**Hand-over after the visit to the regional waste authority**

They store baled paper in steel sheds and want a water cannon on a column that finds a fire, aims and puts it out with nobody inside. It goes to open tender, 300 a year. A bid that misses a stated figure is thrown out, and price then counts for half, so aim at the middle of the market.

**Water**
- 20 L/s at 0.8 MPa, throwing 50 m; adjustable from jet to spray of at least 80 degrees.
- Rated PN16, tested at 2.4 MPa. It must drain after use.
- Inlet flange EN 1092 DN80 PN16; nozzle thread G 2 1/2, for their spares.
- The DN100 main leaves the wall level, 510 mm behind the column's face and 190 mm left of its centre, heading 8 degrees to the left.

**Place**
- Steel column, face 300 mm wide; site welding is allowed.
- At most 1.0 m out from the face and 1.5 m wide. Nothing that moves may pass behind the face, where cable trays run.
- At most 100 kg in all, and 25 kg for the cannon alone.
- Dusty and hosed down. Electrical parts IP65.

**Aiming**
- Pan 250 degrees on the column, and 300 on the few that stand free. Tilt from 25 degrees up to 80 down. A full pan sweep on the column within 35 s.
- It must notice a fire without sweeping all day. Whatever watches for fire must take a 100 N pull without bending.
- It holds its aim without power, and can then be aimed by hand.

**Supply**
- RS485 and 24 V DC: 8 A that the stop button cuts, 2 A that stays on. 50 W while searching.
- Water off within 15 s of the stop button.

Our shop turns, mills, welds, saws and cuts sheet. Regular suppliers do castings, forgings, mouldings, extrusions, heat treatment, coatings and circuit boards.

The designer's answer:

**What the jet and the water do to the structure**

1. **Loads.** At 0.8 MPa, less 0.05 lost in the bends, water leaves at √(2 × 750,000 / 1,000) = 39 m/s. With 21 L/s that pushes back with 0.8 kN. At the 2.4 MPa test, water parts each 70 mm swivel seal with 2.4 × 3,848 mm² = 9.2 kN. These two loads size most of the cannon.

**Keeping the jet off the motors, and off the flange**

2. **The jet line crosses both axes.** A nozzle 100 mm to one side would put 0.8 kN × 0.1 m = 80 N m on the pan drive. So the waterway rises on the pan axis, turns left, makes a level U forward and comes back through the tilt swivel to the centre.
3. **The tilt axis lies 170 mm ahead of the pan axis.** Directly above it, a nozzle pointing down would run into its own riser and pan swivel. At 170 the 70 mm jet clears the edge of the 200 mm flange by 170 − 100 − 35 = 35 mm.
4. **Bore 60 to 62 mm.** Water runs at 7.4 m/s in the 60. A 50 bore would double the bend losses, which fall with the fourth power of the bore.

**Standing off the column**

5. **The pan axis stands 400 mm from the face.** The head swings at about 465 mm. At 250 mm off, even a thin arm of that length would meet the face plane at 122 degrees each way, short of the 250 asked. At 400, two stop pins end the pan at 140 degrees each way, with about 20 mm left. A third seat takes the single pin of a free-standing cannon, for 340 degrees.
6. **Bracket of 50 x 50 x 5 S235 angle.** Two arms form a V from standpipe to top rail, against sideways jets. A strut below takes the tipping load, and a brace joins the right arm to the lower rail. One stock size serves all seven bars.

**Swivels that turn under pressure**

7. **Two rows of forty 6 mm balls, the same at pan and tilt.** Tracks cut straight in cast aluminium would dent: contact pressure is estimated at 2,150 MPa. So the sleeve and a pressed-in race ring are hardened 420 stainless steel. Balls enter through two plugged holes. An O-ring 65 x 3 seals each end of the sleeve.
8. **Worm drive, 48 to 1.** A planetary drive alone would need a brake to hold the aim. The worm's lead angle is 4.8 degrees, under the 5.7 of a friction of 0.1, so it should lock itself.
   - Given: 2.5 N m × 48 × 0.4 = 48 N m; at the current limit 4.2 × 48 × 0.4 = 80 N m.
   - Needed at tilt: about 7 N m for the barrel's weight, 8 for seals and 4 for a jet 5 mm off line, all estimates. Pan has no weight to lift.
   - Speed: 80 rpm / 48 = 10 degrees a second.
   - Structure: a stall puts 80 / 0.048 = 1.7 kN along the worm, whose angular contact bearings bear 9. The stop lug, at 46.5 mm, also sees 1.7 kN, so its ring is 450 HB plate.
   - A handwheel on each worm aims without power, 7.5 degrees a turn.

**From jet to spray**

9. **A fixed deflector in the throat, and a sliding sleeve.** The ring gap of 5.7 mm has 640 mm², which passes 0.85 × 640 × 38.7 / 1,000 = 21 L/s. Forward, the sleeve turns the sheet into a jet; drawn back 25 mm, it frees the deflector's 90-degree cone. A bought 750 N screw actuator moves it in 5 s. Two six-vaned straighteners take out the swirl of the bends.

**Seeing the fire**

10. **Two fixed flame detectors watch, and the cannon then searches.** A sweeping sensor alone would wear the drives all day. Once alarmed, the head on the barrel pans until the flame crosses an upright slit, then tilts with a level one. An ultraviolet tube confirms. Dowels hold the head parallel to the jet.

**Feed, stop and drain**

11. **A bought DN100 butterfly valve on the 2 A supply.** It closes 90 degrees at 9 a second, 10 s, after the stop button has cut the drives. A drip valve behind it empties standpipe and base. Parked 30 degrees down, the barrel drains past the throat's 16-degree slope.

**Cables**

12. **One cable crosses the pan joint.** It has a free loop of 360 mm, of which half a turn takes 300, so a slip ring isn't needed. Every lead to the control box or a motor lid ends there in a keyed M12 plug, so neither has to be opened to change one.

**Making 300 a year**

- Base, riser, outlet elbow, swivel housings, control box: A356 sand castings, as 300 a year don't pay for dies. All but the box are aged to T6, because the test puts an estimated 100 to 140 MPa on flanges and housings, and as-cast metal yields near 85. They need draft, fillets and machining stock.
- Swivel sleeves, race rings, worms: turned, hardened, ground.
- Nozzle body, pattern sleeve, sensor housing, bezel: turned 6061. Stem and deflector: turned 304.
- Collar, sensor bracket, motor plates, bearing caps: milled 6061.
- Motor covers and straighteners: sawn from 6063 extrusions, whose section does the work.
- Lids, stop rings, link plate, detector arms, yokes: laser cut, the last two bent.
- Bracket: sawn, welded, hot-dip galvanised, painted.
- Bought: gearmotors, throated worm wheels, bearings, actuator, valve, pipe fittings, detectors, camera, seals, sockets.

**Assembly and service**

1. Weld and coat the bracket with its standpipe; weld its rails to the column and touch up the coating.
2. Couple elbows, valve and feed pipe; bring the pipe rest up under the pipe, weld it to the column and clamp the pipe to it.
3. Screw one sleeve to the base and one to the outlet elbow. Slide on the housings with their race rings, feed in the balls, plug the holes.
4. Fit wheel, stop ring, worm, bearings and motor; pack the mesh with worm-gear grease.
5. Screw both swivels to the riser; set the limit switches from outside.
6. Cap the outlet thread and test at 2.4 MPa. Then add control box, nozzle, collar, actuator and sensor head.
7. Bolt the cannon to the standpipe, plug in, tie the sensor head's cable short enough to clear the face plane at both ends of the pan, add the flame detectors on their arms, and store the sight's offset at a test fire.

In service, grease nipples feed the ball tracks, and the nozzle body unscrews with a pin spanner.

**Check against the brief**

- 20 L/s: 21 worked; to be tested.
- Throw 50 m: about 56 estimated; to be tested. Spray 80 degrees: 90 by the cone; to be tested.
- PN16 and 2.4 MPa: to be tested on every cannon. Nozzle, standpipe and feed, which step 6 leaves out, need a test of their own.
- Inlet: met, eight 18 mm holes on 160 mm. Nozzle thread: met, 75.18 mm at 11 to the inch. Main: met in direction, 8 degrees, but the pipe ends 513 mm behind the face and 193 left, so it must be cut, and the bracket set over, by 3 mm. Missed as a joint. The feed pipe's end at the wall is plain, and the model has no coupling there: the buyer must first say how the main ends.
- Pan: met, 280 for 250 and 340 for 300. Sweep: met, 280 / 10 = 28 s for 35, at the motor's rated speed.
- Tilt: met as travel, 30 up and 90 down, but missed as aim at some pan angles: pointed down over either side or the bracket, the jet strikes our own valve gear, arms or flame detectors. The controller has to bar those sectors, which the model doesn't show. As a missed figure sinks the bid, the buyer must be asked before bid and release whether aim over our own gear may be barred, and not only at 80 down: the right detector, 243 mm below the tilt axis and 470 mm beyond it, is struck at arctan (243 / 470) = 27 down, and by the jet's edge some 8 degrees sooner. If not, valve gear, arms and detectors need a new layout clear of the jet, which the model doesn't have.
- 1.0 m out: met, 0.87. 1.5 m wide: met, about 1.3 as aimed. Face plane: met, by about 20 mm for the head; its cable swings a little closer, so it is tied short at assembly.
- Mass: 80 to 92 kg in all and about 20 for the cannon, estimated; to be weighed.
- Supply: met, 7 A peak on the 8 A feed and about 1.1 A on the other. RS485: planned on a pair of the supply cable, but the board's circuit isn't in the model; to be tested. 50 W searching: to be tested.
- Water off in 15 s: met, 10.
- Aiming by hand: to be tested, as the 56 mm handwheel also has to turn the motor's gearbox. Holding without power: to be tested, as polished, greased flanks leave the worm little margin. Should either fail, the design needs a larger handwheel or a motor brake.
- Noticing a fire without sweeping: to be tested, with the two fixed detectors in place.
- 100 N pull: to be tested. The detector arm sees (100 × 287 + 20 × 205) / 267 mm³ = 123 MPa at its bolt hole under a straight pull. A slanting one works at √(287² + 193²) = 346 mm and gives 145, too near the 160 that ASTM B209 guarantees for 5052-H32, so a thicker arm must be worked out. The left arm's foot sees about 114, but only if its whole length shares the load, which has still to be calculated. On its single bolt alone, an arm could be turned by a sideways pull. So a 6 mm pin, pressed into each arm 15 mm from the bolt, drops into the rail or the cleat. It takes 100 × 287 / 15 = 1.9 kN, which is 68 MPa in shear. Slack in the holes still lets an arm turn by up to 5 degrees to each side, 10 from end to end, and its detector must then be re-aimed. That stays open until bolt and pin get close-fitting holes.
- IP65: to be tested. The gear cases have open weep holes, but shaft seals part them from the motors.
- Draining: to be tested; shallow puddles stay under the drip valve's port and behind the ledge that holds the straighteners. To clear them, the port must sit lower and the ledge be notched.
- Price: not costed; parts and hours must be priced before the bid.

Also open: the pipe rest is painted without zinc beneath, so it will rust first. It must be galvanised like the bracket.

design.py (build123d, millimetres) builds the pieces and their assembly, and ends with product, the parts list, where each made piece names the folder of its shop programs. Its other words: bodies: what moves as one, the first standing still; joins: how the copies of a body hold; joints: a tree, each at 0 in the pose drawn; stops: copies that meet at the end of a range; couples: gears, screws, belts and cables; cables: drawn only; order: each copy with the way it comes from, and how far; show: about six seconds of the product at work; stands: false if it is held, hung or bolted down; mounted: what a wall, door or bench holds; carries: the load of its use; yearly: how many are made in a year; spec: the ratings, loads, sizes and flows of such a product; drives: what moves each axis; tools: tool points with their payload. Part 1 of 3:

FILE: design.py
"""Automatic fire water cannon, 20 L/s at 0.8 MPa, on its column bracket with feed pipe, valve and two flame detectors."""
from functools import cache
from math import acos, asin, cos, degrees, pi, radians, sin, sqrt, tan

from build123d import *


# ---------------------------------------------------------------- axes
FLANGE_Z = 720  # the cannon's inlet face; heights below are measured from it
TILT_H, TILT_Y = 330, -170
TILT_POSE, TILT_UP, TILT_DOWN = 30, 30, 90  # degrees under the level as it stands, and the ends of its travel
PAN_HALF, STROKE = 140, 25  # on this bracket two pins stop the pan short of the column; standing free, one pin in the seat between them gives 340 degrees
PAN_JOINT_H, TILT_JOINT_X = 225, -162  # the faces where the swivel housings meet the riser

# ---------------------------------------------------------------- waterway
PIPE_OD, CAST_BORE, BORE = 74, 62, 60  # bores
RISER_R, REAR_R, FRONT_R, LOOP_X, ELBOW_R = 90, 105, 65, -230, 55
DRAFT, CAST_FILLET = 1.5, 2  # base, riser, outlet elbow and swivel housings are heat treated to T6 before they are machined
INLET_D, INLET_T, INLET_PCD, INLET_BORE, BOLT_HOLE = 200, 20, 160, 84, 18  # EN 1092 DN80 PN16
SEAL_D, SEAL_GROOVE_D, SEAL_GROOVE_W, SEAL_CORD = 70, 65.2, 3.6, 3  # O-ring 65 x 3
SLIDE_GROOVE_D = 64.8  # O-ring 64 x 3, squeezed only 13 %, as it slides
SEAL_LEAD_IN = 0.8  # at 30 degrees, where an O-ring enters a bore
PLAY = 0.08  # off the shaft of a pilot or seal land
TIP_PLAY, SLIDE_PLAY = 0.4, 0.2  # where a seal runs: the sleeve's tip moves 0.1 under the jet, and anodising takes up to 0.08

# ---------------------------------------------------------------- swivel: z from the riser's face to the mouth, the worm on +y
CASE_OD, CASE_ID, CASE_DEPTH, CASE_H = 116, 106, 33, 38
BARREL_OD, BARREL_ID, HOUSING_L = 98, 79, 85
EAR_R, EAR_D, EAR_ANGLES, EAR_SEAT = 65, 16, (8, 172, 225, 315), 27
BALL_D, BALLS, RACE_D, RACES = 6, 40, 78.5, (48, 71)  # hardened stainless balls and tracks: 2150 MPa under pressure and jet
RACE_R, RACE_ACROSS, RACE_ALONG = 3.12, 0.08, 0.07  # gothic tracks: a flank's radius, and its centre beyond the ball's; the balls bear at 45 to 50 degrees
RING_SEAT, RING_PRESS, RING_Z, BALL_HOLE, GREASE_HOLE = 89, 0.09, 35, 8.3, 4  # the water pushes the race ring onto its shoulder
# A pin in the housing runs in a groove along the ring, and lines up the ring's holes before the seat begins to grip.
RING_GRIP_Z, RING_LEAD_D, RING_GROOVE_W, RING_GROOVE_R = 40, 89.4, 4.08, 43.2
RING_PIN_D, RING_PIN_L, RING_PIN_Z, RING_PIN_FACE, RING_PIN_SEAT = 4, 12, 36.5, 55.5, 7
WEEP_D, WEEP_ANGLE, WEEP_Z, WEEP_X = 4, -10, 30.5, 37  # what passes the water seal runs out of gear case and worm tube, low on both axes
PLUG_ANGLE, PLUG_RIB_R, PLUG_RIB_W, PLUG_FACE, PLUG_FACE_Z, PLUG_L = 200, 52, 16, 50.4, 41.5, 8
NIPPLE_Z = sum(RACES) / 2
FELT_Z, FELT_W, FELT_OD, FELT_SQUEEZE, WINDOW_H = 78, 4, 86, 0.6, 19.4
SLEEVE_OD, WHEEL_SEAT, SEAT_Z, SLEEVE_TIP = 78, 72, 3.6, -8.5
SLEEVE_FACE, SLEEVE_FLANGE_T, SLEEVE_FLANGE_D, SLEEVE_PCD, SPIGOT_L = 97, 6, 100, 90, 10
SEAL_ZS = (-3.5, SLEEVE_FACE + 5.5)
JOINT_T, PILOT_H, SEAL_DEPTH = 14, 3, 9
KEY_W, KEY_H, KEY_L, KEY_DEPTH, KEY_Z = 8, 5, 22, 3, 8.7  # DIN 6885-3 form B
KEYWAY_TO = WHEEL_SEAT / 2 + KEY_H - KEY_DEPTH + 0.2
CLIP_Z, CLIP_T, CLIP_GROOVE, CLIP_GROOVE_W, CLIP_OD = 5.7, 2.4, 69, 2.65, 79
STOP_Z, STOP_T, STOP_OD, LUG_R, LUG_W, LUG_ROOT_R = 8.5, 6, 83, 49, 7, 3  # lug and pin bear the stalled motor; the lug's round roots bridge the keyway under it
STOP_PIN_R, STOP_PIN_D, STOP_PIN_L, STOP_PIN_Z = 46.5, 8, 24, -10
PIN_PRESS = 0.02  # a pressed pin's hole is reamed so much under size
# The switches sense the lug across 1.2 of air, and are set from outside, on thread sealant. They mark the last 8 degrees, which the encoder counts out.
SWITCH_FACE, SWITCH_L, SWITCH_LEAD = 7.3, 36, 14  # the last: degrees ahead of the stop pins
STOP_GAP = degrees(asin((LUG_W + STOP_PIN_D) / 2 / STOP_PIN_R)) + 0.7  # the lug meets a pin 0.7 degrees past the range
PAN_LUG, TILT_LUG = 30, 180 + TILT_POSE  # where each stop ring's lug points in its housing
STOP_ANGLES = ((PAN_LUG - PAN_HALF - STOP_GAP, PAN_LUG + PAN_HALF + STOP_GAP), (180 - TILT_UP - STOP_GAP, 180 + TILT_DOWN + STOP_GAP))
PIN_SEATS = ((*STOP_ANGLES[0], PAN_LUG + 180), STOP_ANGLES[1])
SWITCH_ANGLES = tuple((pins[0] + SWITCH_LEAD, pins[-1] - SWITCH_LEAD) for pins in STOP_ANGLES)

# ---------------------------------------------------------------- worm drive: z along the worm, the motor on +z
MODULE, TEETH, PRESSURE_ANGLE, BACKLASH, WORM_PD = 2, 48, 20, 0.1, 24
LEAD_ANGLE = degrees(asin(MODULE / WORM_PD))
WORM_LEAD = pi * MODULE / cos(radians(LEAD_ANGLE))
WHEEL_PD = TEETH * WORM_LEAD / pi
WHEEL_OD, WORM_OD, WORM_ROOT = WHEEL_PD + 2 * MODULE, WORM_PD + 2 * MODULE, WORM_PD - 2.5 * MODULE
CENTRES, WORM_Z, WHEEL_W, HUB_D, HUB_L = 60.2, 24, 14, 86, 2.5
# The wheel is throated round the worm, and touches it along a line: 250 MPa at 48 N m and 320 at 80 (DIN 3996), where the bronze bears 425.
# A throat takes a hob that feeds inward, so the wheel is a gear maker's stock size, bought bored and keyed
HOB_PD, RIM_D = 27, 102.5  # the hob is a little larger than the worm, which crowns the flanks
THROAT_R = WORM_PD / 2 - MODULE
GROOVE_TIP = WORM_LEAD / 2 - 2.5 * MODULE * tan(radians(PRESSURE_ANGLE))
THREAD_HALF, WORM_SHANK, SHOULDER_Z = 19, 18.5, 41
BEARING_ID, BEARING_OD, BEARING_W = 15, 32, 9  # 7002 A, face to face: each bears 9 kN along the worm, which thrusts with 1.7 at a stall
JOURNAL_D, BEARING_SEAT = BEARING_ID + 0.01, BEARING_OD + 0.01  # k5 and H7: the outer rings slide in, and the caps' spigots locate them
TUBE_W, TUBE_HALF, TUBE_SCREWS, CAP_SPIGOT = 48, 60, 36, 9.95
WORM_END, SLOT_END_D, SLOT_Z, SOCKET_Z, DRIVE_PIN_Z, DRIVE_PIN_L = 66, 12.6, 59, 49, 62.5, 12  # the slotted end passes under a seal's lip
CAP_T, SHAFT_SEAL_D, SHAFT_SEAL_OD, SHAFT_SEAL_W, SHAFT_SEAL_Z = 7, 14, 28, 7, 58  # DIN 3760, at both ends of the worm; the last: the seat's floor
KNOB_Z, KNOB_L, KNOB_D, KNOB_HUB, KNOB_RIM, KNOB_SHAFT, KNOB_FLAT, KNOB_SCREW = -69, 21, 56, 24, 9, 10, 4, 6.5
PLATE_T, MOTOR_D, MOTOR_L, MOTOR_BOSS, MOTOR_SHAFT, MOTOR_FLANGE_T = 10, 42, 96, 25, 8, 6
COVER_W, COVER_D, COVER_CORNER, COVER_WALL, COVER_L, COVER_SHIFT = 100, 70, 16, 3, 104, 14
COVER_SCREWS, PORT_D, LID_T, LID_SOCKET = (87, 28), 10, 6, (38, 0, 0)
GASKET_T, GASKET_GAP = 1.2, 1  # flat gaskets as cut, and as squeezed
CLIP_HOLE, CLIP_THREAD, CLIP_FOOT, CLIP_REACH, SUPPLY_D = (38, 20), 6.2, 1, 12, 6.5  # the supply cable's P-clips
MOTOR_Z = TUBE_HALF + PLATE_T
LID_Z = MOTOR_Z + COVER_L + 2 * GASKET_GAP

# ---------------------------------------------------------------- base and outlet elbow
BASE_H = PAN_JOINT_H - SLEEVE_FACE
NECK_D = 106
ELBOW_FACE = TILT_JOINT_X + SLEEVE_FACE
SOCKET_L, DOWEL_D, DOWEL_L, DOWEL_IN = 10.5, 5, 12, 7
NOZZLE_THREAD, NOZZLE_PITCH = 75.18, 25.4 / 11  # ISO 228 G 2 1/2
OUTLET_COLLAR_D, OUTLET_SHOULDER, OUTLET_THREAD_Z, OUTLET_END, OUTLET_RELIEF = 82, 63, 68, 88, 71

# ---------------------------------------------------------------- nozzle: z along the jet from the tilt axis, y up
BODY_START, BODY_NUT_D, BODY_NUT_END, BODY_OD, SLIDE_Z, BODY_END = OUTLET_SHOULDER, 86, 101, 74, 140, 222  # the nut seats on the elbow's shoulder, and the collar on the nut
WASHER_T, WASHER_GAP = 3, 2.5
SPANNER_D, SPANNER_DEPTH, SPANNER_Z = 5, 4, 93  # two holes for a pin spanner
VANE_Z = OUTLET_END + WASHER_GAP
VANE_L, VANES, VANE_T, VANE_HUB, VANE_SEAT = 40, 6, 2.5, 18, 65  # the seat is wider than the washer, which shuts the vanes in
VANE_END = VANE_Z + 2 * VANE_L
THROAT_D, THROAT_Z, LIP_Z, SLIDE_SEALS = 40, 205, 214, (190, 212)
STEM_D, STEM_REAR, STEM_FRONT, DEFLECTOR_Z, DEFLECTOR_D, DEFLECTOR_END = 14, 10, 8, 209, 48, 231  # ring gap 5.7, 640 mm2: 21 L/s at 0.8 MPa, with 0.05 lost in the bends and a discharge coefficient of 0.85
PATTERN_START, PATTERN_OD, LINK_Z, LINK_T, PATTERN_END, NOSE_THREAD = 165.5, 84, 226, 5, 247.5, 78
NOSE_END, NOSE_LIP_D, JET_D, FINE = 254, 76, 71, 1.5  # forward, the sleeve's bore sends the sheet straight on, clear of the ring; drawn back, the lip clears the deflector's cone of 90 degrees
COLLAR_Z, COLLAR_L, COLLAR_OD, PAD_R, PAD_W, PAD_SCREWS, PAD_DEPTH = BODY_NUT_END, 34, 88, 50, 36, 20, 9.5
SENSOR_ANGLE, ACTUATOR_ANGLE, SLIT_ANGLE, SLIT_W, CLAMP_W, CLAMP_R = 98, -38, 30, 2, 24, 51.5
PAD_Z = COLLAR_Z + COLLAR_L / 2
ACTUATOR_T, ACTUATOR_YS, ACTUATOR_ZS, ACTUATOR_MOTOR_R, ROD_R, ROD_D = 62, (-42, 40), (100, 198), 88, 66, 14

# ---------------------------------------------------------------- sensor head: z along the jet from its back
HEAD_Z, HEAD_R, HEAD_OD, HEAD_L, HEAD_BORE, HEAD_FLOOR, HEAD_FLAT = 148, 102, 68, 104, 52, 22, 30
HEAD_THREAD, HEAD_THREAD_L, HEAD_SCREW_Z, HEAD_GLAND_Z, HEAD_VENT_Z, VENT_L = 64, 14, 12, 52, 73, 6
WINDOW_D, WINDOW_T, BEZEL_OD, BEZEL_LIP, BEZEL_OPEN = 60, 3, 72, 3, 50
SPACER_L, MASK_SPACER_L, SPACER_PITCH, SENSOR_BOARD_D, BOARD_T = 45, 10, 41, 50, 1.6
SENSOR_BOARD_Z = HEAD_FLOOR + SPACER_L
MASK_Z = SENSOR_BOARD_Z + BOARD_T + MASK_SPACER_L
# Each infrared sensor sees a fan 4 degrees thick through its own slit. The cannon pans until the upright fan has crossed the flame and goes back to the
# middle, then tilts likewise with the level one. What sight and jet differ by is stored at the test fire.
MASK_D, MASK_L, MASK_WALL, MASK_SCREW_SEAT, CHAMBER_W, SIGHT_W = 51.6, 22, 1.5, 3, 11, 1.5
SIGHTS = {"pan": ((17, 0), 90, 21, 18), "tilt": ((0, 10.5), 0, 15, 12)}  # the sensor's place, the slit's direction, and the lengths of chamber and slit
CAMERA_AT, CAMERA_HOLE, UV_AT, UV_HOLE, UV_D, UV_L, UV_LEADS, UV_PITCH, UV_LEAD_HOLE = (0, -7.5), 15, (-16.5, 0), 14.4, 13.6, 28, 3, 5, 1
HEAD_SOCKET_AT = (-10, 11)  # under the board
BRACKET_W, BRACKET_START, BRACKET_END, BRACKET_GRIP, BRACKET_BORE = 38, COLLAR_Z, 176, 12, 10  # a block, which keeps its aim under a knock
SIGHT_PIN_D, SIGHT_PIN_L, SIGHT_PIN_HOLE, PAD_PINS, HEAD_PINS = 4, 8, 4.03, 22, 12  # two dowels in each of its faces hold the head parallel to the jet

# ---------------------------------------------------------------- control box on the riser
BOX_AT, BOX_L, BOX_W, BOX_H, BOX_WALL, BOX_FLOOR, BOX_CORNER = (-163, -6, 378), 150, 96, 40, 7, 6, 9
BOX_BOSS_ANGLES, BOX_BOSS_D, BOX_SEAT, BOX_SCREWS, BOX_LID_T = (10, 50), 22, 1.5, (134, 80), 6
FOAM_T, FOAM_GAP, LID_SHOULDER_D = 3, 2, 6  # closed-cell foam under a stiff lid; the screws' shoulders set its squeeze
BOX_BOSSES = [(LOOP_X + REAR_R * (1 - sin(radians(a))), -REAR_R * (1 - cos(radians(a)))) for a in BOX_BOSS_ANGLES]
BOARD_L, BOARD_W, BOARD_SCREWS, POST_H, POST_D, BONDED_SEAL_T = 118, 64, (110, 56), 14, 9, 1
# M12 sockets, IEC 61076-2-113, go in from inside with their tails on, and every lead plugs in from outside.
JACK_H, JACK_HOLE, JACK_L, JACK_BACK, JACK_NUT_T, LEAD_PLUG_END = 27, 12.2, 17, 8, 3, 44
NUT_SEAT_D, NUT_SEAT, JACK_SEAT, JACK_SEAT_Z, JACK_CUTTER = 19, 2, 5.5, 16, 8  # the seats of nut and socket lie so far inside the rim's outline
# each lead: the way that its wall faces, and its place along that wall
PORTS = {"tilt motor": (90, 42), "supply": (90, 21), "pan motor": (90, 0), "pan limit 1": (90, -21), "pan limit 2": (90, -42),
         "head": (0, -11), "actuator": (0, 11), "tilt limit 1": (270, -21), "tilt limit 2": (270, -42)}

# ---------------------------------------------------------------- feed: x along the valve run, from the standpipe
FEED_OD, FEED_WALL, FEED_H, FEED_SKEW, FEED_L = 114.3, 5.4, -610, -8, 780  # EN 10255 heavy, for cut grooves; the pipe ends at the wall
SEAT_L, GROOVE_W, GROOVE_D, END_GAP = 15.9, 9.5, 110.1, 2  # AWWA C606 cut groove, DN100
FITTING_BORE, FITTING_R, ELBOW_END, UP_END, ELBOW_FLANGE, ADAPTER_L = 102, 68, 95, 127, 109, 60
DRAIN_AT, DRAIN_BOSS_D, DRAIN_THREAD, DRAIN_PITCH = (-42, 52, -42), 24, 13.16, 25.4 / 19  # ISO 228 G 1/4: a drip valve behind the elbow empties the standpipe after each use
VALVE_L, VALVE_BORE, VALVE_FLANGE_D, VALVE_FLANGE_T, VALVE_PCD, VALVE_PAD = 52, 100, 220, 18, 180, 150  # EN 1092 DN100 PN16
VALVE_X = -ELBOW_FLANGE - VALVE_L / 2
JOINT_X = VALVE_X - VALVE_L / 2 - ADAPTER_L - END_GAP / 2
CORNER_X = JOINT_X - END_GAP / 2 - ELBOW_END
COUPLING_OD, COUPLING_W, COUPLING_BOLTS, COUPLING_PAD = 144, 50, 168, 16
FLANGE_GASKET_T, FLANGE_GAP, FLANGE_GASKET_D, TOP_FLANGE_BORE, PIPE_SOCKET = 2.5, 2, 143.5, 84, 8
TOP_FLANGE_H = -FLANGE_GAP - INLET_T
STANDPIPE_H = FEED_H + UP_END + END_GAP
STANDPIPE_L = TOP_FLANGE_H + PIPE_SOCKET - STANDPIPE_H

# ---------------------------------------------------------------- bracket of angle 50 x 50 x 5
LEG, WEB, COLUMN_Y = 50, 5, 400
TOP_RAIL_H, TOP_RAIL_XS = -110, (-395, 515)
LOW_RAIL_H, LOW_RAIL_XS = -455, (-140, 490)
REST_H, REST_XS = FEED_H - FEED_OD / 2, (-440, 25)
ARM_ANGLES, ARM_NOSES, BRACE_START, STRUT_ANGLE = (-35, 42), (50, 20), 215, -12
ARM_LS = [(COLUMN_Y - WEB + FEED_OD / 2 * sin(radians(abs(a)))) / cos(radians(a)) for a in ARM_ANGLES]
BRACE_RUN, BRACE_DROP = ARM_LS[1] - BRACE_START, TOP_RAIL_H - 2 * WEB - LOW_RAIL_H
BRACE_L = sqrt(BRACE_RUN ** 2 + BRACE_DROP ** 2)
BRACE_SLOPE = degrees(asin(BRACE_DROP / BRACE_L))
STRUT_END = COLUMN_Y / cos(radians(STRUT_ANGLE))
RAIL_HOLE_Y = COLUMN_Y - 29
U_BOLT_W = FEED_OD + 8
JUNCTION_X, JUNCTION_SCREWS = -130, 80
DETECTOR_TURNS, RIGHT_FOOT_X = (-48, 33), 497  # degrees from straight ahead; the right detector's arm stands on the top rail
FOOT_X, FOOT_Z, FOOT_L, FOOT_H, FOOT_BOLTS, FOOT_BOLT_Z, FOOT_HOLE_Y = -470, 75, 80, 65, 50, 28, 28  # the left one's on a bright cleat, at the end of the bracket's arm
ARM_W, ARM_T, ARM_BEND, ARM_REACH, ARM_RISE, ARM_SHELF, ARM_TAIL, YOKE_BACK = 36, 8, 16, 253, 102, 70, 18, 48
ARM_PIN_D, ARM_PIN_L, ARM_PIN_X = 6, 12, 15  # pressed into the arm beside its bolt, it drops into rail or cleat and stops the arm turning
YOKE_W, YOKE_T, YOKE_GAP, YOKE_H, YOKE_END = 40, 3, 92, 95, 12  # with its screws slack, a detector dips 45 degrees towards the floor
DETECTOR_D = 82

CLEAR = {3: 3.4, 4: 4.5, 5: 5.5, 6: 6.6, 8: 9, 10: 11}
UP = (Align.CENTER, Align.CENTER, Align.MIN)
DOWN = (Align.CENTER, Align.CENTER, Align.MAX)


def polar(r, angle, z=0.0):
    return r * cos(radians(angle)), r * sin(radians(angle)), z


def facing(point, way, across=None):
    """A place at a point, with its z along the way given."""
    return Location(Plane(point, x_dir=across, z_dir=way))


def grid(w, h, z=0.0):
    return [(sx * w / 2, sy * h / 2, z) for sx, sy in ((1, 1), (-1, 1), (-1, -1), (1, -1))]


def outline(points, plane=Plane.XY):
    """A closed sketch through (x, y) corners; a third number chamfers the corner, or rounds it if negative."""
    with BuildSketch(plane) as sketch:
        with BuildLine():
            Polyline(*[p[:2] for p in points], close=True)
        make_face()
        for x, y, size in (p for p in points if len(p) > 2):
            corner = sketch.vertices().sort_by_distance((x, y, 0))[0]
            chamfer(corner, size) if size > 0 else fillet(corner, -size)
    return sketch.sketch


def section(profile):
    """The half section of a round piece, from (diameter, z) corners."""
    return outline([(p[0] / 2, *p[1:]) for p in profile], Plane.XZ)


def band(inner, outer, z0, z1):
    return section([(inner, z0), (outer, z0), (outer, z1), (inner, z1)])


def disc(d, plane):
    with BuildSketch(plane) as sketch:
        Circle(d / 2)
    return sketch.sketch


def drilled(d, depth, places):
    """Blind holes, each going down from its place."""
    with Locations(*places):
        Cylinder(d / 2, depth, align=DOWN, mode=Mode.SUBTRACT)


def inside_corners(part):
    """The edges at which a casting gets a fillet: metal lies on both sides of them, across the mean of their faces."""
    normals = {}
    for face in part.faces():
        for edge in face.edges():
            normals.setdefault(edge, []).append(face.normal_at(edge @ 0.5))
    return [edge for edge, pair in normals.items() if len(pair) == 2 and pair[0].dot(pair[1]) < 0.9 and part.is_inside(edge @ 0.5 + (pair[0] - pair[1]).normalized() * 0.1)]


def ring(inner, outer, height):
    with BuildPart() as part:
        revolve(band(inner, outer, 0, height), Axis.Z)
    return part.part


# ================================================================ places
CANNON = Pos(0, 0, FLANGE_Z)
JOINTS = (facing((0, 0, PAN_JOINT_H), (0, 0, -1), polar(1, 180 + PAN_LUG)), facing((TILT_JOINT_X, TILT_Y, TILT_H), (1, 0, 0), (0, 0, -1)))
SWIVELS = [CANNON * joint for joint in JOINTS]
SLEEVES = [swivel * Rot(Z=lug) for swivel, lug in zip(SWIVELS, (PAN_LUG, TILT_LUG))]
WORM_AXIS = facing((0, CENTRES, WORM_Z), (1, 0, 0), (0, 0, 1))
FLIP = Rot(X=180)
DRIVES = [SWIVELS[0] * WORM_AXIS * FLIP, SWIVELS[1] * WORM_AXIS]  # the pan motor sits at the other end of its worm tube
WORMS = [DRIVES[0] * Rot(Z=180), DRIVES[1]]
WORM_ENDS = [end for at in WORMS for end in (at, at * FLIP)]  # the motor's, then the handwheel's
NOZZLE = CANNON * Pos(0, TILT_Y, TILT_H) * Rot(X=90 + TILT_POSE)
ACTUATOR = NOZZLE * Rot(Z=ACTUATOR_ANGLE)
SENSOR = NOZZLE * Rot(Z=SENSOR_ANGLE - 90)
HEAD = SENSOR * Pos(0, HEAD_R, HEAD_Z)
UPRIGHT = Rot(Z=90 - SENSOR_ANGLE)  # board and mask are turned in the head, so that the slits lie square to the axes
OPTICS = HEAD * UPRIGHT
BOX = CANNON * Pos(BOX_AT)
RUN = CANNON * Pos(0, 0, FEED_H) * Rot(Z=FEED_SKEW)
VALVE = RUN * Pos(VALVE_X, 0, 0)
FEED = RUN * facing((CORNER_X, ELBOW_END + END_GAP, 0), (0, 1, 0), (1, 0, 0))
COUPLINGS = [RUN * Pos(0, 0, UP_END + END_GAP / 2) * Rot(Z=110),
             RUN * facing((JOINT_X, 0, 0), (1, 0, 0), (0, 0.5, 0.87)),
             FEED * Pos(0, 0, -END_GAP / 2) * Rot(Z=80)]
LEFT_ARM = CANNON * Pos(0, 0, TOP_RAIL_H - WEB) * Rot(Z=-90 - ARM_ANGLES[0]) * FLIP * Pos(0, FEED_OD / 2, 0)
FOOT = LEFT_ARM * Pos(FOOT_X, WEB, FOOT_Z) * Rot(Y=180)
FOOT_HOLES = [facing((side * FOOT_BOLTS / 2, WEB, FOOT_Z - FOOT_BOLT_Z), (0, 1, 0), (0, 0, 1)) for side in (-1, 1)]
DETECTOR_FEET = (FOOT * Pos(0, FOOT_HOLE_Y, WEB), CANNON * Pos(RIGHT_FOOT_X, RAIL_HOLE_Y, TOP_RAIL_H))
DETECTOR_ARMS = [Pos(foot.position) * Rot(Z=turn - 90) for foot, turn in zip(DETECTOR_FEET, DETECTOR_TURNS)]
ARM_PINS = [arm * Pos(ARM_PIN_X, 0, 0) for arm in DETECTOR_ARMS]
YOKES = [arm * Pos(ARM_REACH - YOKE_BACK, 0, ARM_RISE) for arm in DETECTOR_ARMS]
JUNCTION = CANNON * Pos(JUNCTION_X, RAIL_HOLE_Y, TOP_RAIL_H)
U_BOLT_RUN = (RAIL_HOLE_Y - FEED.position.Y) / cos(radians(FEED_SKEW))
U_BOLT = RUN * Pos(CORNER_X, ELBOW_END + END_GAP + U_BOLT_RUN, 0)
U_BOLT_LEGS = [(U_BOLT * Pos(side * U_BOLT_W / 2, 0, 0)).position for side in (-1, 1)]
SLEEVE_SCREWS = [polar(SLEEVE_PCD / 2, 30 + 60 * k) for k in range(6)]
SLEEVE_DOWEL = polar(SLEEVE_PCD / 2, 0)
EARS = [polar(EAR_R, a) for a in EAR_ANGLES]
INLET_BOLTS = [polar(INLET_PCD / 2, 22.5 + 45 * k) for k in range(8)]
VALVE_PAD_BOLTS = [polar(35, 45 + 90 * k, VALVE_PAD) for k in range(4)]
VALVE_BOLTS = [polar(VALVE_PCD / 2, 22.5 + 45 * k) for k in range(8)]
COVER_BOLTS = [(x + COVER_SHIFT, y, 0) for x, y, _ in grid(*COVER_SCREWS)]
BASE_TOP = facing((0, 0, BASE_H), (0, 0, 1), (-1, 0, 0))
ELBOW_INLET = facing((ELBOW_FACE, 0, 0), (-1, 0, 0), (0, 1, 0))
PAD_HOLES = {a: [Rot(Z=a) * facing((PAD_R, y, PAD_Z), (1, 0, 0)) for y in (-PAD_SCREWS / 2, PAD_SCREWS / 2)] for a in (SENSOR_ANGLE, ACTUATOR_ANGLE)}
CLAMP_SCREW = Rot(Z=SLIT_ANGLE) * facing((CLAMP_R, CLAMP_W / 2, PAD_Z), (0, 1, 0))
HEAD_SCREWS = [facing((x, -HEAD_FLAT, HEAD_SCREW_Z), (0, -1, 0)) for x in (-PAD_SCREWS / 2, PAD_SCREWS / 2)]
HEAD_GLAND, HEAD_VENT = (facing((side * (HEAD_OD / 2 - 1.5), 0, z), (side, 0, 0)) for side, z in ((1, HEAD_GLAND_Z), (-1, HEAD_VENT_Z)))
HEAD_PIN_HOLES = [facing((0, -HEAD_FLAT, HEAD_SCREW_Z + z), (0, -1, 0)) for z in (-HEAD_PINS / 2, HEAD_PINS / 2)]
PAD_PIN_HOLES = [Rot(Z=SENSOR_ANGLE) * facing((PAD_R, 0, PAD_Z + z), (1, 0, 0)) for z in (-PAD_PINS / 2, PAD_PINS / 2)]
WEEP_HOLES = [facing(polar(CASE_OD / 2, WEEP_ANGLE, WEEP_Z), polar(1, WEEP_ANGLE)), Pos(WEEP_X, CENTRES, WORM_Z + TUBE_W / 2)]
DRAIN = facing(DRAIN_AT, (0, 1, 0), (0, 0, 1))
SPACERS = [(0, y, 0) for y in (-SPACER_PITCH / 2, SPACER_PITCH / 2)]
BOX_FEET = [(x - BOX_AT[0], y - BOX_AT[1], 0) for x, y in BOX_BOSSES]
PLATE_CLIP = facing((*CLIP_HOLE, 0), (0, 0, -1), (0, 1, 0))
BASE_CLIP = facing((0, INLET_D / 2, INLET_T / 2), (0, 1, 0), (1, 0, 0))
CLIPS = (CANNON * BASE_CLIP, DRIVES[0] * Pos(0, 0, TUBE_HALF) * PLATE_CLIP)


def radial(r, z):
    """A place on the housing's rib, facing outward."""
    return facing(polar(r, PLUG_ANGLE, z), polar(1, PLUG_ANGLE))


def port(name, seat=JACK_SEAT):
    """Where a lead's socket, or its nut, bears on the control box's wall; z points outward and y up."""
    way, along = PORTS[name]
    return Rot(Z=way) * facing(((BOX_W if way % 180 else BOX_L) / 2 - seat, along, JACK_H), (1, 0, 0), (0, 1, 0))


# each socket by its lead, with the thickness of the wall that it sits in
JACKS = {name: (BOX * port(name), JACK_SEAT - NUT_SEAT) for name in PORTS}
JACKS |= {name: (at * Pos(LID_SOCKET) * Pos(0, 0, LID_Z), LID_T) for name, at in zip(("pan lid", "tilt lid"), DRIVES)}


# ================================================================ swivel
HOUSING_BORE = [(CASE_ID, 0, 0.7), (CASE_ID, CASE_DEPTH, -1), (RING_LEAD_D, CASE_DEPTH, 0.5), (RING_LEAD_D, RING_GRIP_Z - 0.8), (RING_SEAT, RING_GRIP_Z),
                (RING_SEAT, FELT_Z), (FELT_OD, FELT_Z), (FELT_OD, FELT_Z + FELT_W), (BARREL_ID, FELT_Z + FELT_W)]


def worm_tube_section(z):
    half, lean = TUBE_W / 2, TUBE_W / 2 * tan(radians(DRAFT))
    return outline([(0, half), (-half, half - lean, -5), (-half, lean - half, -5), (0, -half), (half, lean - half, -5), (half, half - lean, -5)], Plane(WORM_AXIS * Pos(0, 0, z)))


@cache
def housing_skin():
    """The swivel housing's outside as it is cast, parted at the worm's axis."""
    with BuildPart() as part:
        revolve(section([(0, 0), (CASE_OD - 1.2, 0), (CASE_OD, WORM_Z), (CASE_OD - 0.8, CASE_H, -4), (BARREL_OD + 1, CASE_H + 5, -4),
                         (BARREL_OD - 1, HOUSING_L), (0, HOUSING_L)]), Axis.Z)
        extrude(worm_tube_section(-TUBE_HALF), 2 * TUBE_HALF, dir=(1, 0, 0))
        for angle in EAR_ANGLES:
            with BuildSketch(Plane.XY.offset(WORM_Z)) as ear:
                with Locations(polar(EAR_R - 6, angle)):
                    SlotCenterToCenter(12, EAR_D, rotation=angle)
            extrude(ear.sketch, EAR_SEAT + 2 - WORM_Z, taper=DRAFT)
            extrude(ear.sketch, -WORM_Z, taper=DRAFT)
        with BuildSketch(Plane.XY.offset(CASE_H - 2)) as rib:  # rib for the ball plugs and the grease nipple
            with Locations(polar(PLUG_RIB_R - 6, PLUG_ANGLE)):
                RectangleRounded(14, PLUG_RIB_W + 2, 2.5, rotation=PLUG_ANGLE)
        extrude(rib.sketch, RACES[1] + 8 - CASE_H + 2, taper=DRAFT)
        fillet([edge for edge in inside_corners(part.part) if edge.center().Y > 0 or edge.center().Z < CASE_DEPTH], CAST_FILLET)
    return part.part


def worm_window():
    """The cored opening through which the worm meets the wheel."""
    return outline([(-31, 38), (31, 38), (31, 56), (-31, 56)], Plane.XY.offset(WORM_Z - 12.5))


def race(z, side):
    """A gothic ball track; side is +1 in the ring and -1 on the sleeve."""
    with BuildSketch(Plane.XZ) as sketch:
        for flank, mode in ((1, Mode.ADD), (-1, Mode.INTERSECT)):
            with Locations((RACE_D / 2 - side * RACE_ACROSS, z + flank * RACE_ALONG)):
                Circle(RACE_R, mode=mode)
    return sketch.sketch


def make_swivel_housing():
    with BuildPart() as part:
        add(housing_skin())
        extrude(worm_window(), WINDOW_H, mode=Mode.SUBTRACT)
        revolve(section([(0, 0), (CASE_ID + 1.4, 0), (CASE_ID, 0.7), *HOUSING_BORE[1:], (BARREL_ID, HOUSING_L - 0.7), (BARREL_ID + 1.4, HOUSING_L), (0, HOUSING_L)]), Axis.Z, mode=Mode.SUBTRACT)
        with Locations(WORM_AXIS):
            Cylinder(BEARING_SEAT / 2, 2 * TUBE_HALF, mode=Mode.SUBTRACT)
        for end in (WORM_AXIS, WORM_AXIS * FLIP):
            with Locations(end * Pos(0, 0, TUBE_HALF)):
                Cone(BEARING_SEAT / 2, BEARING_SEAT / 2 + 0.5, 0.5, align=DOWN, mode=Mode.SUBTRACT)
            drilled(5, 12, [end * Pos(p) for p in grid(TUBE_SCREWS, TUBE_SCREWS, TUBE_HALF)])
        with Locations(*[(x, y, CASE_H) for x, y, _ in EARS]):
            CounterBoreHole(CLEAR[6] / 2, 6, CASE_H - EAR_SEAT)
        with Locations(Rot(Z=PLUG_ANGLE) * Pos(PLUG_FACE, 0, PLUG_FACE_Z)):  # seat for the plugs' collars
            Box(10, 3 * PLUG_RIB_W, HOUSING_L, align=(Align.MIN, Align.CENTER, Align.MIN), mode=Mode.SUBTRACT)
        drilled(8, PLUG_FACE - RACE_D / 2 + 3, [radial(PLUG_FACE, z) for z in RACES])
        drilled(6, PLUG_FACE - RACE_D / 2 + 3, [radial(PLUG_FACE, NIPPLE_Z)])
        with Locations(radial(RING_PIN_FACE, RING_PIN_Z)):  # the ring's pin is pressed flush with this seat
            Cylinder(RING_PIN_SEAT / 2, 4, align=UP, mode=Mode.SUBTRACT)
        drilled(RING_PIN_D - PIN_PRESS, RING_PIN_L, [radial(RING_PIN_FACE, RING_PIN_Z)])
        drilled(WEEP_D, 9, WEEP_HOLES)
    return part.part


RING_OUTSIDE = [(RING_SEAT + RING_PRESS, RING_Z), (RING_SEAT + RING_PRESS, FELT_Z, 0.5)]
RING_HOLES = [(BALL_HOLE, RACES[0]), (GREASE_HOLE, NIPPLE_Z), (BALL_HOLE, RACES[1])]


def make_race_ring():
    with BuildPart() as part:
        revolve(section([(BARREL_ID, RING_Z), *RING_OUTSIDE, (BARREL_ID, FELT_Z, 0.5)]), Axis.Z)
        for z in RACES:
            revolve(race(z, 1), Axis.Z, mode=Mode.SUBTRACT)
        with Locations((RING_GROOVE_R, 0, 0)):
            Box(3, RING_GROOVE_W, HOUSING_L, align=(Align.MIN, Align.CENTER, Align.MIN), mode=Mode.SUBTRACT)
        for d, z in RING_HOLES:
            drilled(d, 10, [facing((RING_SEAT / 2 + 1, 0, z), (1, 0, 0))])
    return part.part


SLEEVE_OUTSIDE = [(SEAL_D - TIP_PLAY, SLEEVE_TIP, 1), (SEAL_D - TIP_PLAY, SEAT_Z), (WHEEL_SEAT - PLAY, SEAT_Z, 0.5), (WHEEL_SEAT - PLAY, WORM_Z + WHEEL_W / 2),
                  (SLEEVE_OD, WORM_Z + WHEEL_W / 2, 0.7), (SLEEVE_OD, SLEEVE_FACE - SLEEVE_FLANGE_T, -1), (SLEEVE_FLANGE_D, SLEEVE_FACE - SLEEVE_FLANGE_T, 0.4),
                  (SLEEVE_FLANGE_D, SLEEVE_FACE, 0.4), (SEAL_D - PLAY, SLEEVE_FACE), (SEAL_D - PLAY, SLEEVE_FACE + SPIGOT_L, 1)]
CLIP_GROOVE_ZS = (CLIP_Z + (CLIP_T - CLIP_GROOVE_W) / 2, CLIP_Z + (CLIP_T + CLIP_GROOVE_W) / 2)


def seal_groove(z, floor=SEAL_GROOVE_D):
    return band(floor, SEAL_D + 1, z - SEAL_GROOVE_W / 2, z + SEAL_GROOVE_W / 2)


def make_swivel_sleeve():
    with BuildPart() as part:
        revolve(section([(BORE, SLEEVE_TIP), *SLEEVE_OUTSIDE, (BORE, SLEEVE_FACE + SPIGOT_L)]), Axis.Z)
        for z in RACES:
            revolve(race(z, -1), Axis.Z, mode=Mode.SUBTRACT)
        for z in SEAL_ZS:
            revolve(seal_groove(z), Axis.Z, mode=Mode.SUBTRACT)
        revolve(band(CLIP_GROOVE, WHEEL_SEAT + 1, *CLIP_GROOVE_ZS), Axis.Z, mode=Mode.SUBTRACT)
        with BuildSketch(Plane.YZ.offset(WHEEL_SEAT / 2 - KEY_DEPTH)):
            with Locations((0, KEY_Z + KEY_L / 2)):
                SlotCenterToCenter(KEY_L, KEY_W, rotation=90)
        extrude(amount=10, mode=Mode.SUBTRACT)
        drilled(CLEAR[5], SLEEVE_FLANGE_T, [(x, y, SLEEVE_FACE) for x, y, _ in SLEEVE_SCREWS])
        drilled(DOWEL_D + 0.2, SLEEVE_FLANGE_T, [(*SLEEVE_DOWEL[:2], SLEEVE_FACE)])
    return part.part


def throat_rise(z):
    """How much further out than in the middle plane the teeth stand in the plane z."""
    return HOB_PD / 2 - sqrt((HOB_PD / 2) ** 2 - (z - WORM_Z) ** 2)


def tooth_gap(z):
    """The gap between two involute teeth in the plane z, raised by the throat and turned by the helix; it lies on +x in the middle plane."""
    pitch, transverse, rise = WHEEL_PD / 2, tan(radians(PRESSURE_ANGLE)) / cos(radians(LEAD_ANGLE)), throat_rise(z)
    base, root, tip = pitch / sqrt(1 + transverse ** 2), pitch - 1.25 * MODULE + rise, RIM_D / 2 + 0.2
    involute = lambda r: tan(acos(base / r)) - acos(base / r)
    gap = lambda r: degrees(pi / 2 / TEETH + (BACKLASH / 2 - rise * transverse) / pitch + involute(r) - involute(pitch))
    twist = degrees((z - WORM_Z) * tan(radians(LEAD_ANGLE)) / pitch)
    left, right = ([polar(r, twist + side * gap(r)) for r in (root, (root + tip) / 2, tip)] for side in (1, -1))
    with BuildSketch(Plane.XY.offset(z)) as sketch:
        with BuildLine():
            ThreePointArc(*left)
            Line(left[2], right[2])
            ThreePointArc(*right[::-1])
            Line(right[0], left[0])
        make_face()
    return sketch.sketch


WHEEL_ZS = (WORM_Z - WHEEL_W / 2, WORM_Z + WHEEL_W / 2)
WHEEL_OUTSIDE = [(HUB_D, WHEEL_ZS[0] - HUB_L, 0.4), (HUB_D, WHEEL_ZS[0]), (RIM_D, WHEEL_ZS[0]), (RIM_D, WHEEL_ZS[1])]


def make_worm_wheel():
    with BuildPart() as gap:
        loft([tooth_gap(WORM_Z + k * (WHEEL_W + 0.4) / 4) for k in range(-2, 3)])
    with BuildPart() as part:
        revolve(section([(WHEEL_SEAT, WHEEL_OUTSIDE[0][1], 0.5), *WHEEL_OUTSIDE, (WHEEL_SEAT, WHEEL_ZS[1], 0.7)]), Axis.Z)
        revolve(disc(2 * THROAT_R, Plane.XZ.shift_origin((WHEEL_OD / 2 + THROAT_R, 0, WORM_Z))), Axis.Z, mode=Mode.SUBTRACT)
        with PolarLocations(0, TEETH):
            add(gap.part, mode=Mode.SUBTRACT)
        Box(KEYWAY_TO, KEY_W, 4 * WORM_Z, align=(Align.MIN, Align.CENTER, Align.CENTER), mode=Mode.SUBTRACT)
    return part.part


def make_stop_ring():
    with BuildPart() as part:
        with BuildSketch() as sketch:
            Circle(STOP_OD / 2)
            Rectangle(LUG_R, LUG_W, align=(Align.MIN, Align.CENTER))
            fillet([v for v in sketch.vertices() if 0 < v.X < STOP_OD / 2], LUG_ROOT_R)
            Circle(LUG_R, mode=Mode.INTERSECT)
            Circle(WHEEL_SEAT / 2 + 0.15, mode=Mode.SUBTRACT)
            Rectangle(KEYWAY_TO, KEY_W + 0.2, align=(Align.MIN, Align.CENTER), mode=Mode.SUBTRACT)
        extrude(amount=STOP_T)
    return part.part


def make_felt_ring():
    return ring(SLEEVE_OD - 2 * FELT_SQUEEZE, FELT_OD, FELT_W)


# ================================================================ worm drive
BEARING_END = SHOULDER_Z + BEARING_W
WORM_OUTSIDE = [(KNOB_SHAFT - 0.04, KNOB_Z - KNOB_L, 0.5), (KNOB_SHAFT - 0.04, KNOB_Z), (SHAFT_SEAL_D, KNOB_Z, 0.8), (SHAFT_SEAL_D, -BEARING_END - 0.5),
                (JOURNAL_D, -BEARING_END), (JOURNAL_D, -SHOULDER_Z), (WORM_SHANK, -SHOULDER_Z), (WORM_SHANK, -THREAD_HALF - 2), (WORM_OD, -THREAD_HALF + 2),
                (WORM_OD, THREAD_HALF - 2), (WORM_SHANK, THREAD_HALF + 2), (WORM_SHANK, SHOULDER_Z), (JOURNAL_D, SHOULDER_Z), (JOURNAL_D, BEARING_END),
                (SHAFT_SEAL_D, BEARING_END + 0.5), (SHAFT_SEAL_D, SLOT_Z - 1.5), (SLOT_END_D, SLOT_Z), (SLOT_END_D, WORM_END, 0.5)]
GROOVE_Z = WORM_LEAD / 4  # where the thread's groove crosses +x


def make_worm():
    deep = WORM_OD / 2 + 0.5 - WORM_ROOT / 2
    wide = GROOVE_TIP / 2 + deep * tan(radians(PRESSURE_ANGLE))
    with BuildPart() as turn:
        with BuildLine() as helix:
            Helix(WORM_LEAD, WORM_LEAD, WORM_PD / 2)
        sweep(outline([(WORM_ROOT / 2, -GROOVE_TIP / 2), (WORM_ROOT / 2 + deep, -wide), (WORM_ROOT / 2 + deep, wide), (WORM_ROOT / 2, GROOVE_TIP / 2)], Plane.XZ), helix.line, is_frenet=True)
    with BuildPart() as part:
        revolve(section([(0, WORM_OUTSIDE[0][1]), *WORM_OUTSIDE, (0, WORM_END)]), Axis.Z)
        for k in range(-4, 4):
            with Locations((0, 0, GROOVE_Z + k * WORM_LEAD)):
                add(turn.part, mode=Mode.SUBTRACT)
        with Locations((0, 0, WORM_END)):  # socket and slot for the motor's shaft and cross pin
            Cylinder(MOTOR_SHAFT / 2 + 0.1, WORM_END - SOCKET_Z, align=DOWN, mode=Mode.SUBTRACT)
            Box(3.1, WORM_OD, WORM_END - SLOT_Z, align=DOWN, mode=Mode.SUBTRACT)
        with Locations((KNOB_FLAT, 0, KNOB_Z - KNOB_SCREW)):
            Box(4, KNOB_SHAFT, 8, align=(Align.MIN, Align.CENTER, Align.CENTER), mode=Mode.SUBTRACT)
    return part.part


def cover_face(inset=0.0):
    """The eight-sided outline of motor plate, cover, gaskets and lid."""
    with BuildSketch() as sketch:
        with Locations((COVER_SHIFT, 0)):
            Rectangle(COVER_W - 2 * inset, COVER_D - 2 * inset)
        chamfer(sketch.vertices(), COVER_CORNER - inset * (2 - sqrt(2)))
        fillet(sketch.vertices(), max(6 - inset, 2))
    return sketch.sketch


def cover_wall(wall):
    with BuildSketch() as room:  # drawn in and out again, which rounds the corners beside the screw ports
        add(cover_face(wall + 1))
        with Locations(*COVER_BOLTS):
            Circle(PORT_D / 2 + 1, mode=Mode.SUBTRACT)
        offset(amount=1)
    with BuildSketch() as sketch:
        add(cover_face())
        add(room.sketch, mode=Mode.SUBTRACT)
        with Locations(*COVER_BOLTS):
            Circle(CLEAR[5] / 2, mode=Mode.SUBTRACT)
    return sketch.sketch


def pilot(bore):
    """The spigot of a cap, which holds the worm bearing's outer ring, and the shaft seal inside it."""
    floor = SHAFT_SEAL_Z - TUBE_HALF
    return section([(bore, 0), (bore, floor), (SHAFT_SEAL_OD, floor), (SHAFT_SEAL_OD, -CAP_SPIGOT, 0.4), (BEARING_OD - PLAY, -CAP_SPIGOT, 0.4), (BEARING_OD - PLAY, 0)])


def make_motor_plate():
    with BuildPart() as part:
        extrude(cover_face(), PLATE_T)
        revolve(pilot(MOTOR_BOSS), Axis.Z)
        Hole(MOTOR_BOSS / 2)
        with Locations(*grid(TUBE_SCREWS, TUBE_SCREWS)):
            Hole(CLEAR[5] / 2)
        with Locations(*COVER_BOLTS):
            Hole(2.5)
        drilled(4, CLIP_THREAD, [PLATE_CLIP])  # used on the pan drive only
    return part.part


def make_bearing_cap():
    with BuildPart() as part:
        with BuildSketch():
            RectangleRounded(TUBE_W, TUBE_W, 5)
        extrude(amount=CAP_T)
        revolve(pilot(SHAFT_SEAL_D + 1), Axis.Z)
        with Locations((0, 0, CAP_T)):
            CounterSinkHole(SHAFT_SEAL_D / 2 + 0.5, SHAFT_SEAL_D / 2 + 1, counter_sink_angle=90)
        with Locations(*grid(TUBE_SCREWS, TUBE_SCREWS)):
            Hole(CLEAR[5] / 2)
    return part.part


def make_motor_cover():
    with BuildPart() as part:
        extrude(cover_wall(COVER_WALL), COVER_L)
    return part.part


def make_cover_gasket():
    with BuildPart() as part:
        extrude(cover_wall(COVER_WALL + 1.5), GASKET_T)
    return part.part


def make_motor_lid():
    with BuildPart() as part:
        extrude(cover_face(), LID_T)
        with Locations(*COVER_BOLTS):
            Hole(CLEAR[5] / 2)
        with Locations(LID_SOCKET):
            Hole(JACK_HOLE / 2)
    return part.part


KNOB_OUTSIDE = [(KNOB_HUB, 0, 0.5), (KNOB_HUB, KNOB_L - KNOB_RIM, -1), (KNOB_D, KNOB_L - KNOB_RIM, 1), (KNOB_D, KNOB_L, 1)]


def make_handwheel():
    with BuildPart() as part:
        revolve(section([(KNOB_SHAFT, 0, 0.5), *KNOB_OUTSIDE, (KNOB_SHAFT, KNOB_L)]), Axis.Z)
        with PolarLocations(KNOB_D / 2 + 2, 8):  # finger grips
            Hole(6)
        drilled(5, KNOB_HUB / 2, [facing((KNOB_HUB / 2, 0, KNOB_SCREW), (1, 0, 0))])
    return part.part


# ================================================================ base, riser and outlet elbow
BASE_OUTSIDE = [(INLET_D, 0, 0.5), (INLET_D, INLET_T, 0.5), (NECK_D, INLET_T, -6), (SLEEVE_FLANGE_D, BASE_H)]
BASE_WATERWAY = [(CAST_BORE, BASE_H - 24, -12), (INLET_BORE + 4, BASE_H - 54, -20), (INLET_BORE + 4, 40, -20), (INLET_BORE, INLET_T), (INLET_BORE, 0)]
SOCKET = [(SEAL_D + 2 * SEAL_LEAD_IN, 0), (SEAL_D, -SEAL_LEAD_IN * sqrt(3)), (SEAL_D, -SOCKET_L)]


def sleeve_seat(place):
    """Cuts the socket, tapped holes and dowel hole that take a swivel sleeve's flange."""
    revolve(place * section([(0, 0), *SOCKET, (0, -SOCKET_L)]), Axis(place), mode=Mode.SUBTRACT)
    drilled(5, JOINT_T, [place * Pos(p) for p in SLEEVE_SCREWS])
    drilled(DOWEL_D - PIN_PRESS, DOWEL_IN + 1, [place * Pos(SLEEVE_DOWEL)])


def make_base():
    with BuildPart() as part:
        revolve(section([*BASE_OUTSIDE, (CAST_BORE, BASE_H), *BASE_WATERWAY]), Axis.Z)
        with Locations(*INLET_BOLTS):
            Hole(BOLT_HOLE / 2)
        sleeve_seat(BASE_TOP)
        drilled(4, CLIP_THREAD, [BASE_CLIP])
    return part.part


def pipe(path, d):
    with BuildPart() as part:
        sweep(disc(d, Plane(path @ 0, z_dir=path % 0)), path)
    return part.part


def riser_path(past=0.0):
    """Up the pan axis, to the left, and round a level U to the tilt axis."""
    with BuildLine() as path:
        up = Line((0, 0, PAN_JOINT_H - past), (0, 0, TILT_H - RISER_R))
        turn = TangentArc(up @ 1, (-RISER_R, 0, TILT_H), tangent=up % 1)
        leg = Line(turn @ 1, (LOOP_X + REAR_R, 0, TILT_H))
        rear = TangentArc(leg @ 1, (LOOP_X, -REAR_R, TILT_H), tangent=leg % 1)
        front = TangentArc(rear @ 1, (LOOP_X + FRONT_R, TILT_Y, TILT_H), tangent=rear % 1)
        Line(front @ 1, (TILT_JOINT_X + past, TILT_Y, TILT_H))
    return path.wire()


def joint_face():
    """The outline of the riser's flanges: the gear case, drawn out to the four ears."""
    corners = []
    for angle in EAR_ANGLES:
        swing = degrees(acos((CASE_OD - EAR_D) / 2 / EAR_R))
        corners.append([polar(CASE_OD / 2, angle - swing), Vector(polar(EAR_R, angle)) + polar(EAR_D / 2, angle - swing),
                        Vector(polar(EAR_R, angle)) + polar(EAR_D / 2, angle + swing), polar(CASE_OD / 2, angle + swing)])
    with BuildSketch() as sketch:
        Circle(CASE_OD / 2)
        for four in corners:
            Polygon(*[tuple(p)[:2] for p in four], align=None)
        with Locations(*EARS):
            Circle(EAR_D / 2)
    return sketch.sketch


@cache
def joint_flange():
    with BuildPart() as part:
        extrude(joint_face(), -JOINT_T - 4)
        revolve(section([(0, 0), (2 * EAR_R + 20, 0), (2 * EAR_R + 20, 2 - JOINT_T), (PIPE_OD + 10, -JOINT_T, -5), (PIPE_OD - 4, -JOINT_T - 4), (0, -JOINT_T - 4)]), Axis.Z, mode=Mode.INTERSECT)
    return part.part


@cache
def riser_skin():
    """The riser's outside as it is cast, parted in the plane of the U."""
    with BuildPart() as part:
        add(pipe(riser_path(), PIPE_OD))
        with Locations(*JOINTS):
            add(joint_flange())
        with Locations(*[(x, y, BOX_AT[2]) for x, y in BOX_BOSSES]):
            Cone(BOX_BOSS_D / 2 + 3, BOX_BOSS_D / 2, 20, align=DOWN)
        fillet(inside_corners(part.part), CAST_FILLET)
    return part.part

def make_riser():
    with BuildPart() as part:
        add(riser_skin())
        for joint in JOINTS:
            revolve(joint * section([(0, 0), (CASE_ID - PLAY, 0), (CASE_ID - PLAY, PILOT_H, 0.5), (0, PILOT_H)]), Axis(joint))
        add(pipe(riser_path(PILOT_H), CAST_BORE), mode=Mode.SUBTRACT)
        for joint, pins, switches in zip(JOINTS, PIN_SEATS, SWITCH_ANGLES):
            revolve(joint * section([(0, PILOT_H), (SEAL_D + 2 * SEAL_LEAD_IN, PILOT_H), (SEAL_D, PILOT_H - SEAL_LEAD_IN * sqrt(3)), (SEAL_D, -SEAL_DEPTH), (0, -SEAL_DEPTH)]), Axis(joint), mode=Mode.SUBTRACT)
            drilled(6, JOINT_T, [joint * Pos(p) for p in EARS])
            drilled(STOP_PIN_D - PIN_PRESS, PILOT_H - STOP_PIN_Z, [joint * Pos(polar(STOP_PIN_R, a, PILOT_H)) for a in pins])  # the pins stop on the floors
            drilled(8, PILOT_H + JOINT_T + 1, [joint * Pos(polar(STOP_PIN_R, a, PILOT_H)) for a in switches])
        drilled(6, 10, [(x, y, BOX_AT[2]) for x, y in BOX_BOSSES])
    return part.part


def elbow_path(past=0.0):
    with BuildLine() as path:
        lead = Line((ELBOW_FACE - past, 0, 0), (-ELBOW_R, 0, 0))
        turn = TangentArc(lead @ 1, (0, 0, ELBOW_R), tangent=lead % 1)
        Line(turn @ 1, (0, 0, OUTLET_END + past))
    return path.wire()


OUTLET_OUTSIDE = [(NOZZLE_THREAD, OUTLET_END, 1.6), (NOZZLE_THREAD, OUTLET_THREAD_Z), (NOZZLE_THREAD, OUTLET_SHOULDER), (OUTLET_COLLAR_D, OUTLET_SHOULDER)]


@cache
def elbow_skin():
    """The outlet elbow's outside as it is cast, parted in the plane of its bend."""
    with BuildPart() as part:
        add(pipe(elbow_path(), PIPE_OD))
        revolve(ELBOW_INLET * section([(0, 0), (SLEEVE_FLANGE_D, 0), (SLEEVE_FLANGE_D, 1.5 - JOINT_T, -1.5), (PIPE_OD + 8, -JOINT_T, -3), (PIPE_OD - 6, -JOINT_T - 4), (0, -JOINT_T - 4)]), Axis(ELBOW_INLET))
        revolve(section([(0, ELBOW_R - 4), (PIPE_OD - 2, ELBOW_R - 4), (OUTLET_COLLAR_D, ELBOW_R + 1, -2), (OUTLET_COLLAR_D, OUTLET_SHOULDER), (0, OUTLET_SHOULDER)]), Axis.Z)
        fillet([edge for edge in inside_corners(part.part) if edge.center().Z < ELBOW_R], CAST_FILLET + 0.5)
    return part.part


def make_outlet_elbow():
    with BuildPart() as part:
        add(elbow_skin())
        revolve(band(PIPE_OD - 6, PIPE_OD + 1, OUTLET_SHOULDER, OUTLET_END), Axis.Z, mode=Mode.SUBTRACT)
        revolve(section([(0, OUTLET_END), *OUTLET_OUTSIDE[:2], (OUTLET_RELIEF, OUTLET_THREAD_Z), (OUTLET_RELIEF, OUTLET_SHOULDER), (0, OUTLET_SHOULDER)]), Axis.Z)
        add(pipe(elbow_path(1), CAST_BORE), mode=Mode.SUBTRACT)
        sleeve_seat(ELBOW_INLET)
    return part.part


# ================================================================ nozzle
BODY_OUTSIDE = [(BODY_NUT_D, BODY_START, 1), (BODY_NUT_D, BODY_NUT_END, 2), (BODY_OD, BODY_NUT_END), (BODY_OD, SLIDE_Z, 0.5), (SEAL_D - SLIDE_PLAY, SLIDE_Z), (SEAL_D - SLIDE_PLAY, BODY_END, 1)]
BODY_INSIDE = [(THROAT_D + 2 * (BODY_END - LIP_Z), BODY_END), (THROAT_D, LIP_Z), (THROAT_D, THROAT_Z), (BORE - 2, VANE_END + 3), (BORE - 2, VANE_END), (VANE_SEAT, VANE_END),
               (VANE_SEAT, VANE_Z, 0.5), (NOZZLE_THREAD, VANE_Z), (NOZZLE_THREAD, BODY_START, 0.5)]
BODY_RELIEF = (NOZZLE_THREAD + 1, VANE_Z - 6, VANE_Z)
SPANNER_HOLES = [facing((side * BODY_NUT_D / 2, 0, SPANNER_Z), (side, 0, 0)) for side in (-1, 1)]


def make_nozzle_body():
    with BuildPart() as part:
        revolve(section(BODY_OUTSIDE + BODY_INSIDE), Axis.Z)
        revolve(band(SEAL_D, *BODY_RELIEF), Axis.Z, mode=Mode.SUBTRACT)
        for z in SLIDE_SEALS:
            revolve(seal_groove(z, SLIDE_GROOVE_D), Axis.Z, mode=Mode.SUBTRACT)
        drilled(SPANNER_D, SPANNER_DEPTH, SPANNER_HOLES)
    return part.part


def make_nozzle_washer():
    return ring(BORE, NOZZLE_THREAD - 1, WASHER_T)


def vane_section():
    with BuildSketch() as sketch:
        Circle(VANE_HUB / 2)
        with PolarLocations(0, VANES):
            Rectangle(VANE_SEAT / 2, VANE_T, align=(Align.MIN, Align.CENTER))
        Circle(VANE_SEAT / 2 - 0.2, mode=Mode.INTERSECT)
        fillet([v for v in sketch.vertices() if Vector(v).length < VANE_HUB], 1.5)
        Circle(STEM_REAR / 2 + 0.2, mode=Mode.SUBTRACT)
    return sketch.sketch


def make_straightener():
    with BuildPart() as part:
        extrude(vane_section(), VANE_L)
    return part.part


STEM_START, STEM_END = VANE_Z - 12, DEFLECTOR_END + 8.5
STEM_THREADS = ((STEM_REAR, STEM_START, VANE_Z + 4), (STEM_FRONT, STEM_END, DEFLECTOR_END - 4))
STEM_OUTSIDE = [(STEM_REAR, STEM_START, 1), (STEM_REAR, VANE_END), (STEM_D, VANE_END), (STEM_D, DEFLECTOR_Z), (STEM_FRONT, DEFLECTOR_Z), (STEM_FRONT, STEM_END, 0.8)]


def make_stem():
    with BuildPart() as part:
        revolve(section([(0, STEM_START), *STEM_OUTSIDE, (0, STEM_END)]), Axis.Z)
    return part.part


DEFLECTOR_OUTSIDE = [(STEM_D, DEFLECTOR_Z), (DEFLECTOR_D, DEFLECTOR_Z + (DEFLECTOR_D - STEM_D) / 2), (DEFLECTOR_D, DEFLECTOR_END, 1)]


def make_deflector():
    with BuildPart() as part:
        revolve(section([(STEM_FRONT + 0.1, DEFLECTOR_Z, 0.5), *DEFLECTOR_OUTSIDE, (STEM_FRONT + 0.1, DEFLECTOR_END)]), Axis.Z)
    return part.part


PATTERN_OUTSIDE = [(PATTERN_OD, PATTERN_START, 2.5), (PATTERN_OD, LINK_Z, 0.5), (NOSE_THREAD, LINK_Z), (NOSE_THREAD, PATTERN_END, 1)]
PATTERN_INSIDE = [(SEAL_D + 0.6, PATTERN_END), (SEAL_D, PATTERN_END - 0.3), (SEAL_D, PATTERN_START + 2), (SEAL_D + 1.4, PATTERN_START)]


def make_pattern_sleeve():
    with BuildPart() as part:
        revolve(section(PATTERN_OUTSIDE + PATTERN_INSIDE), Axis.Z)
    return part.part


NOSE_START, NOSE_FLOOR = LINK_Z + LINK_T, BODY_END + STROKE + 1
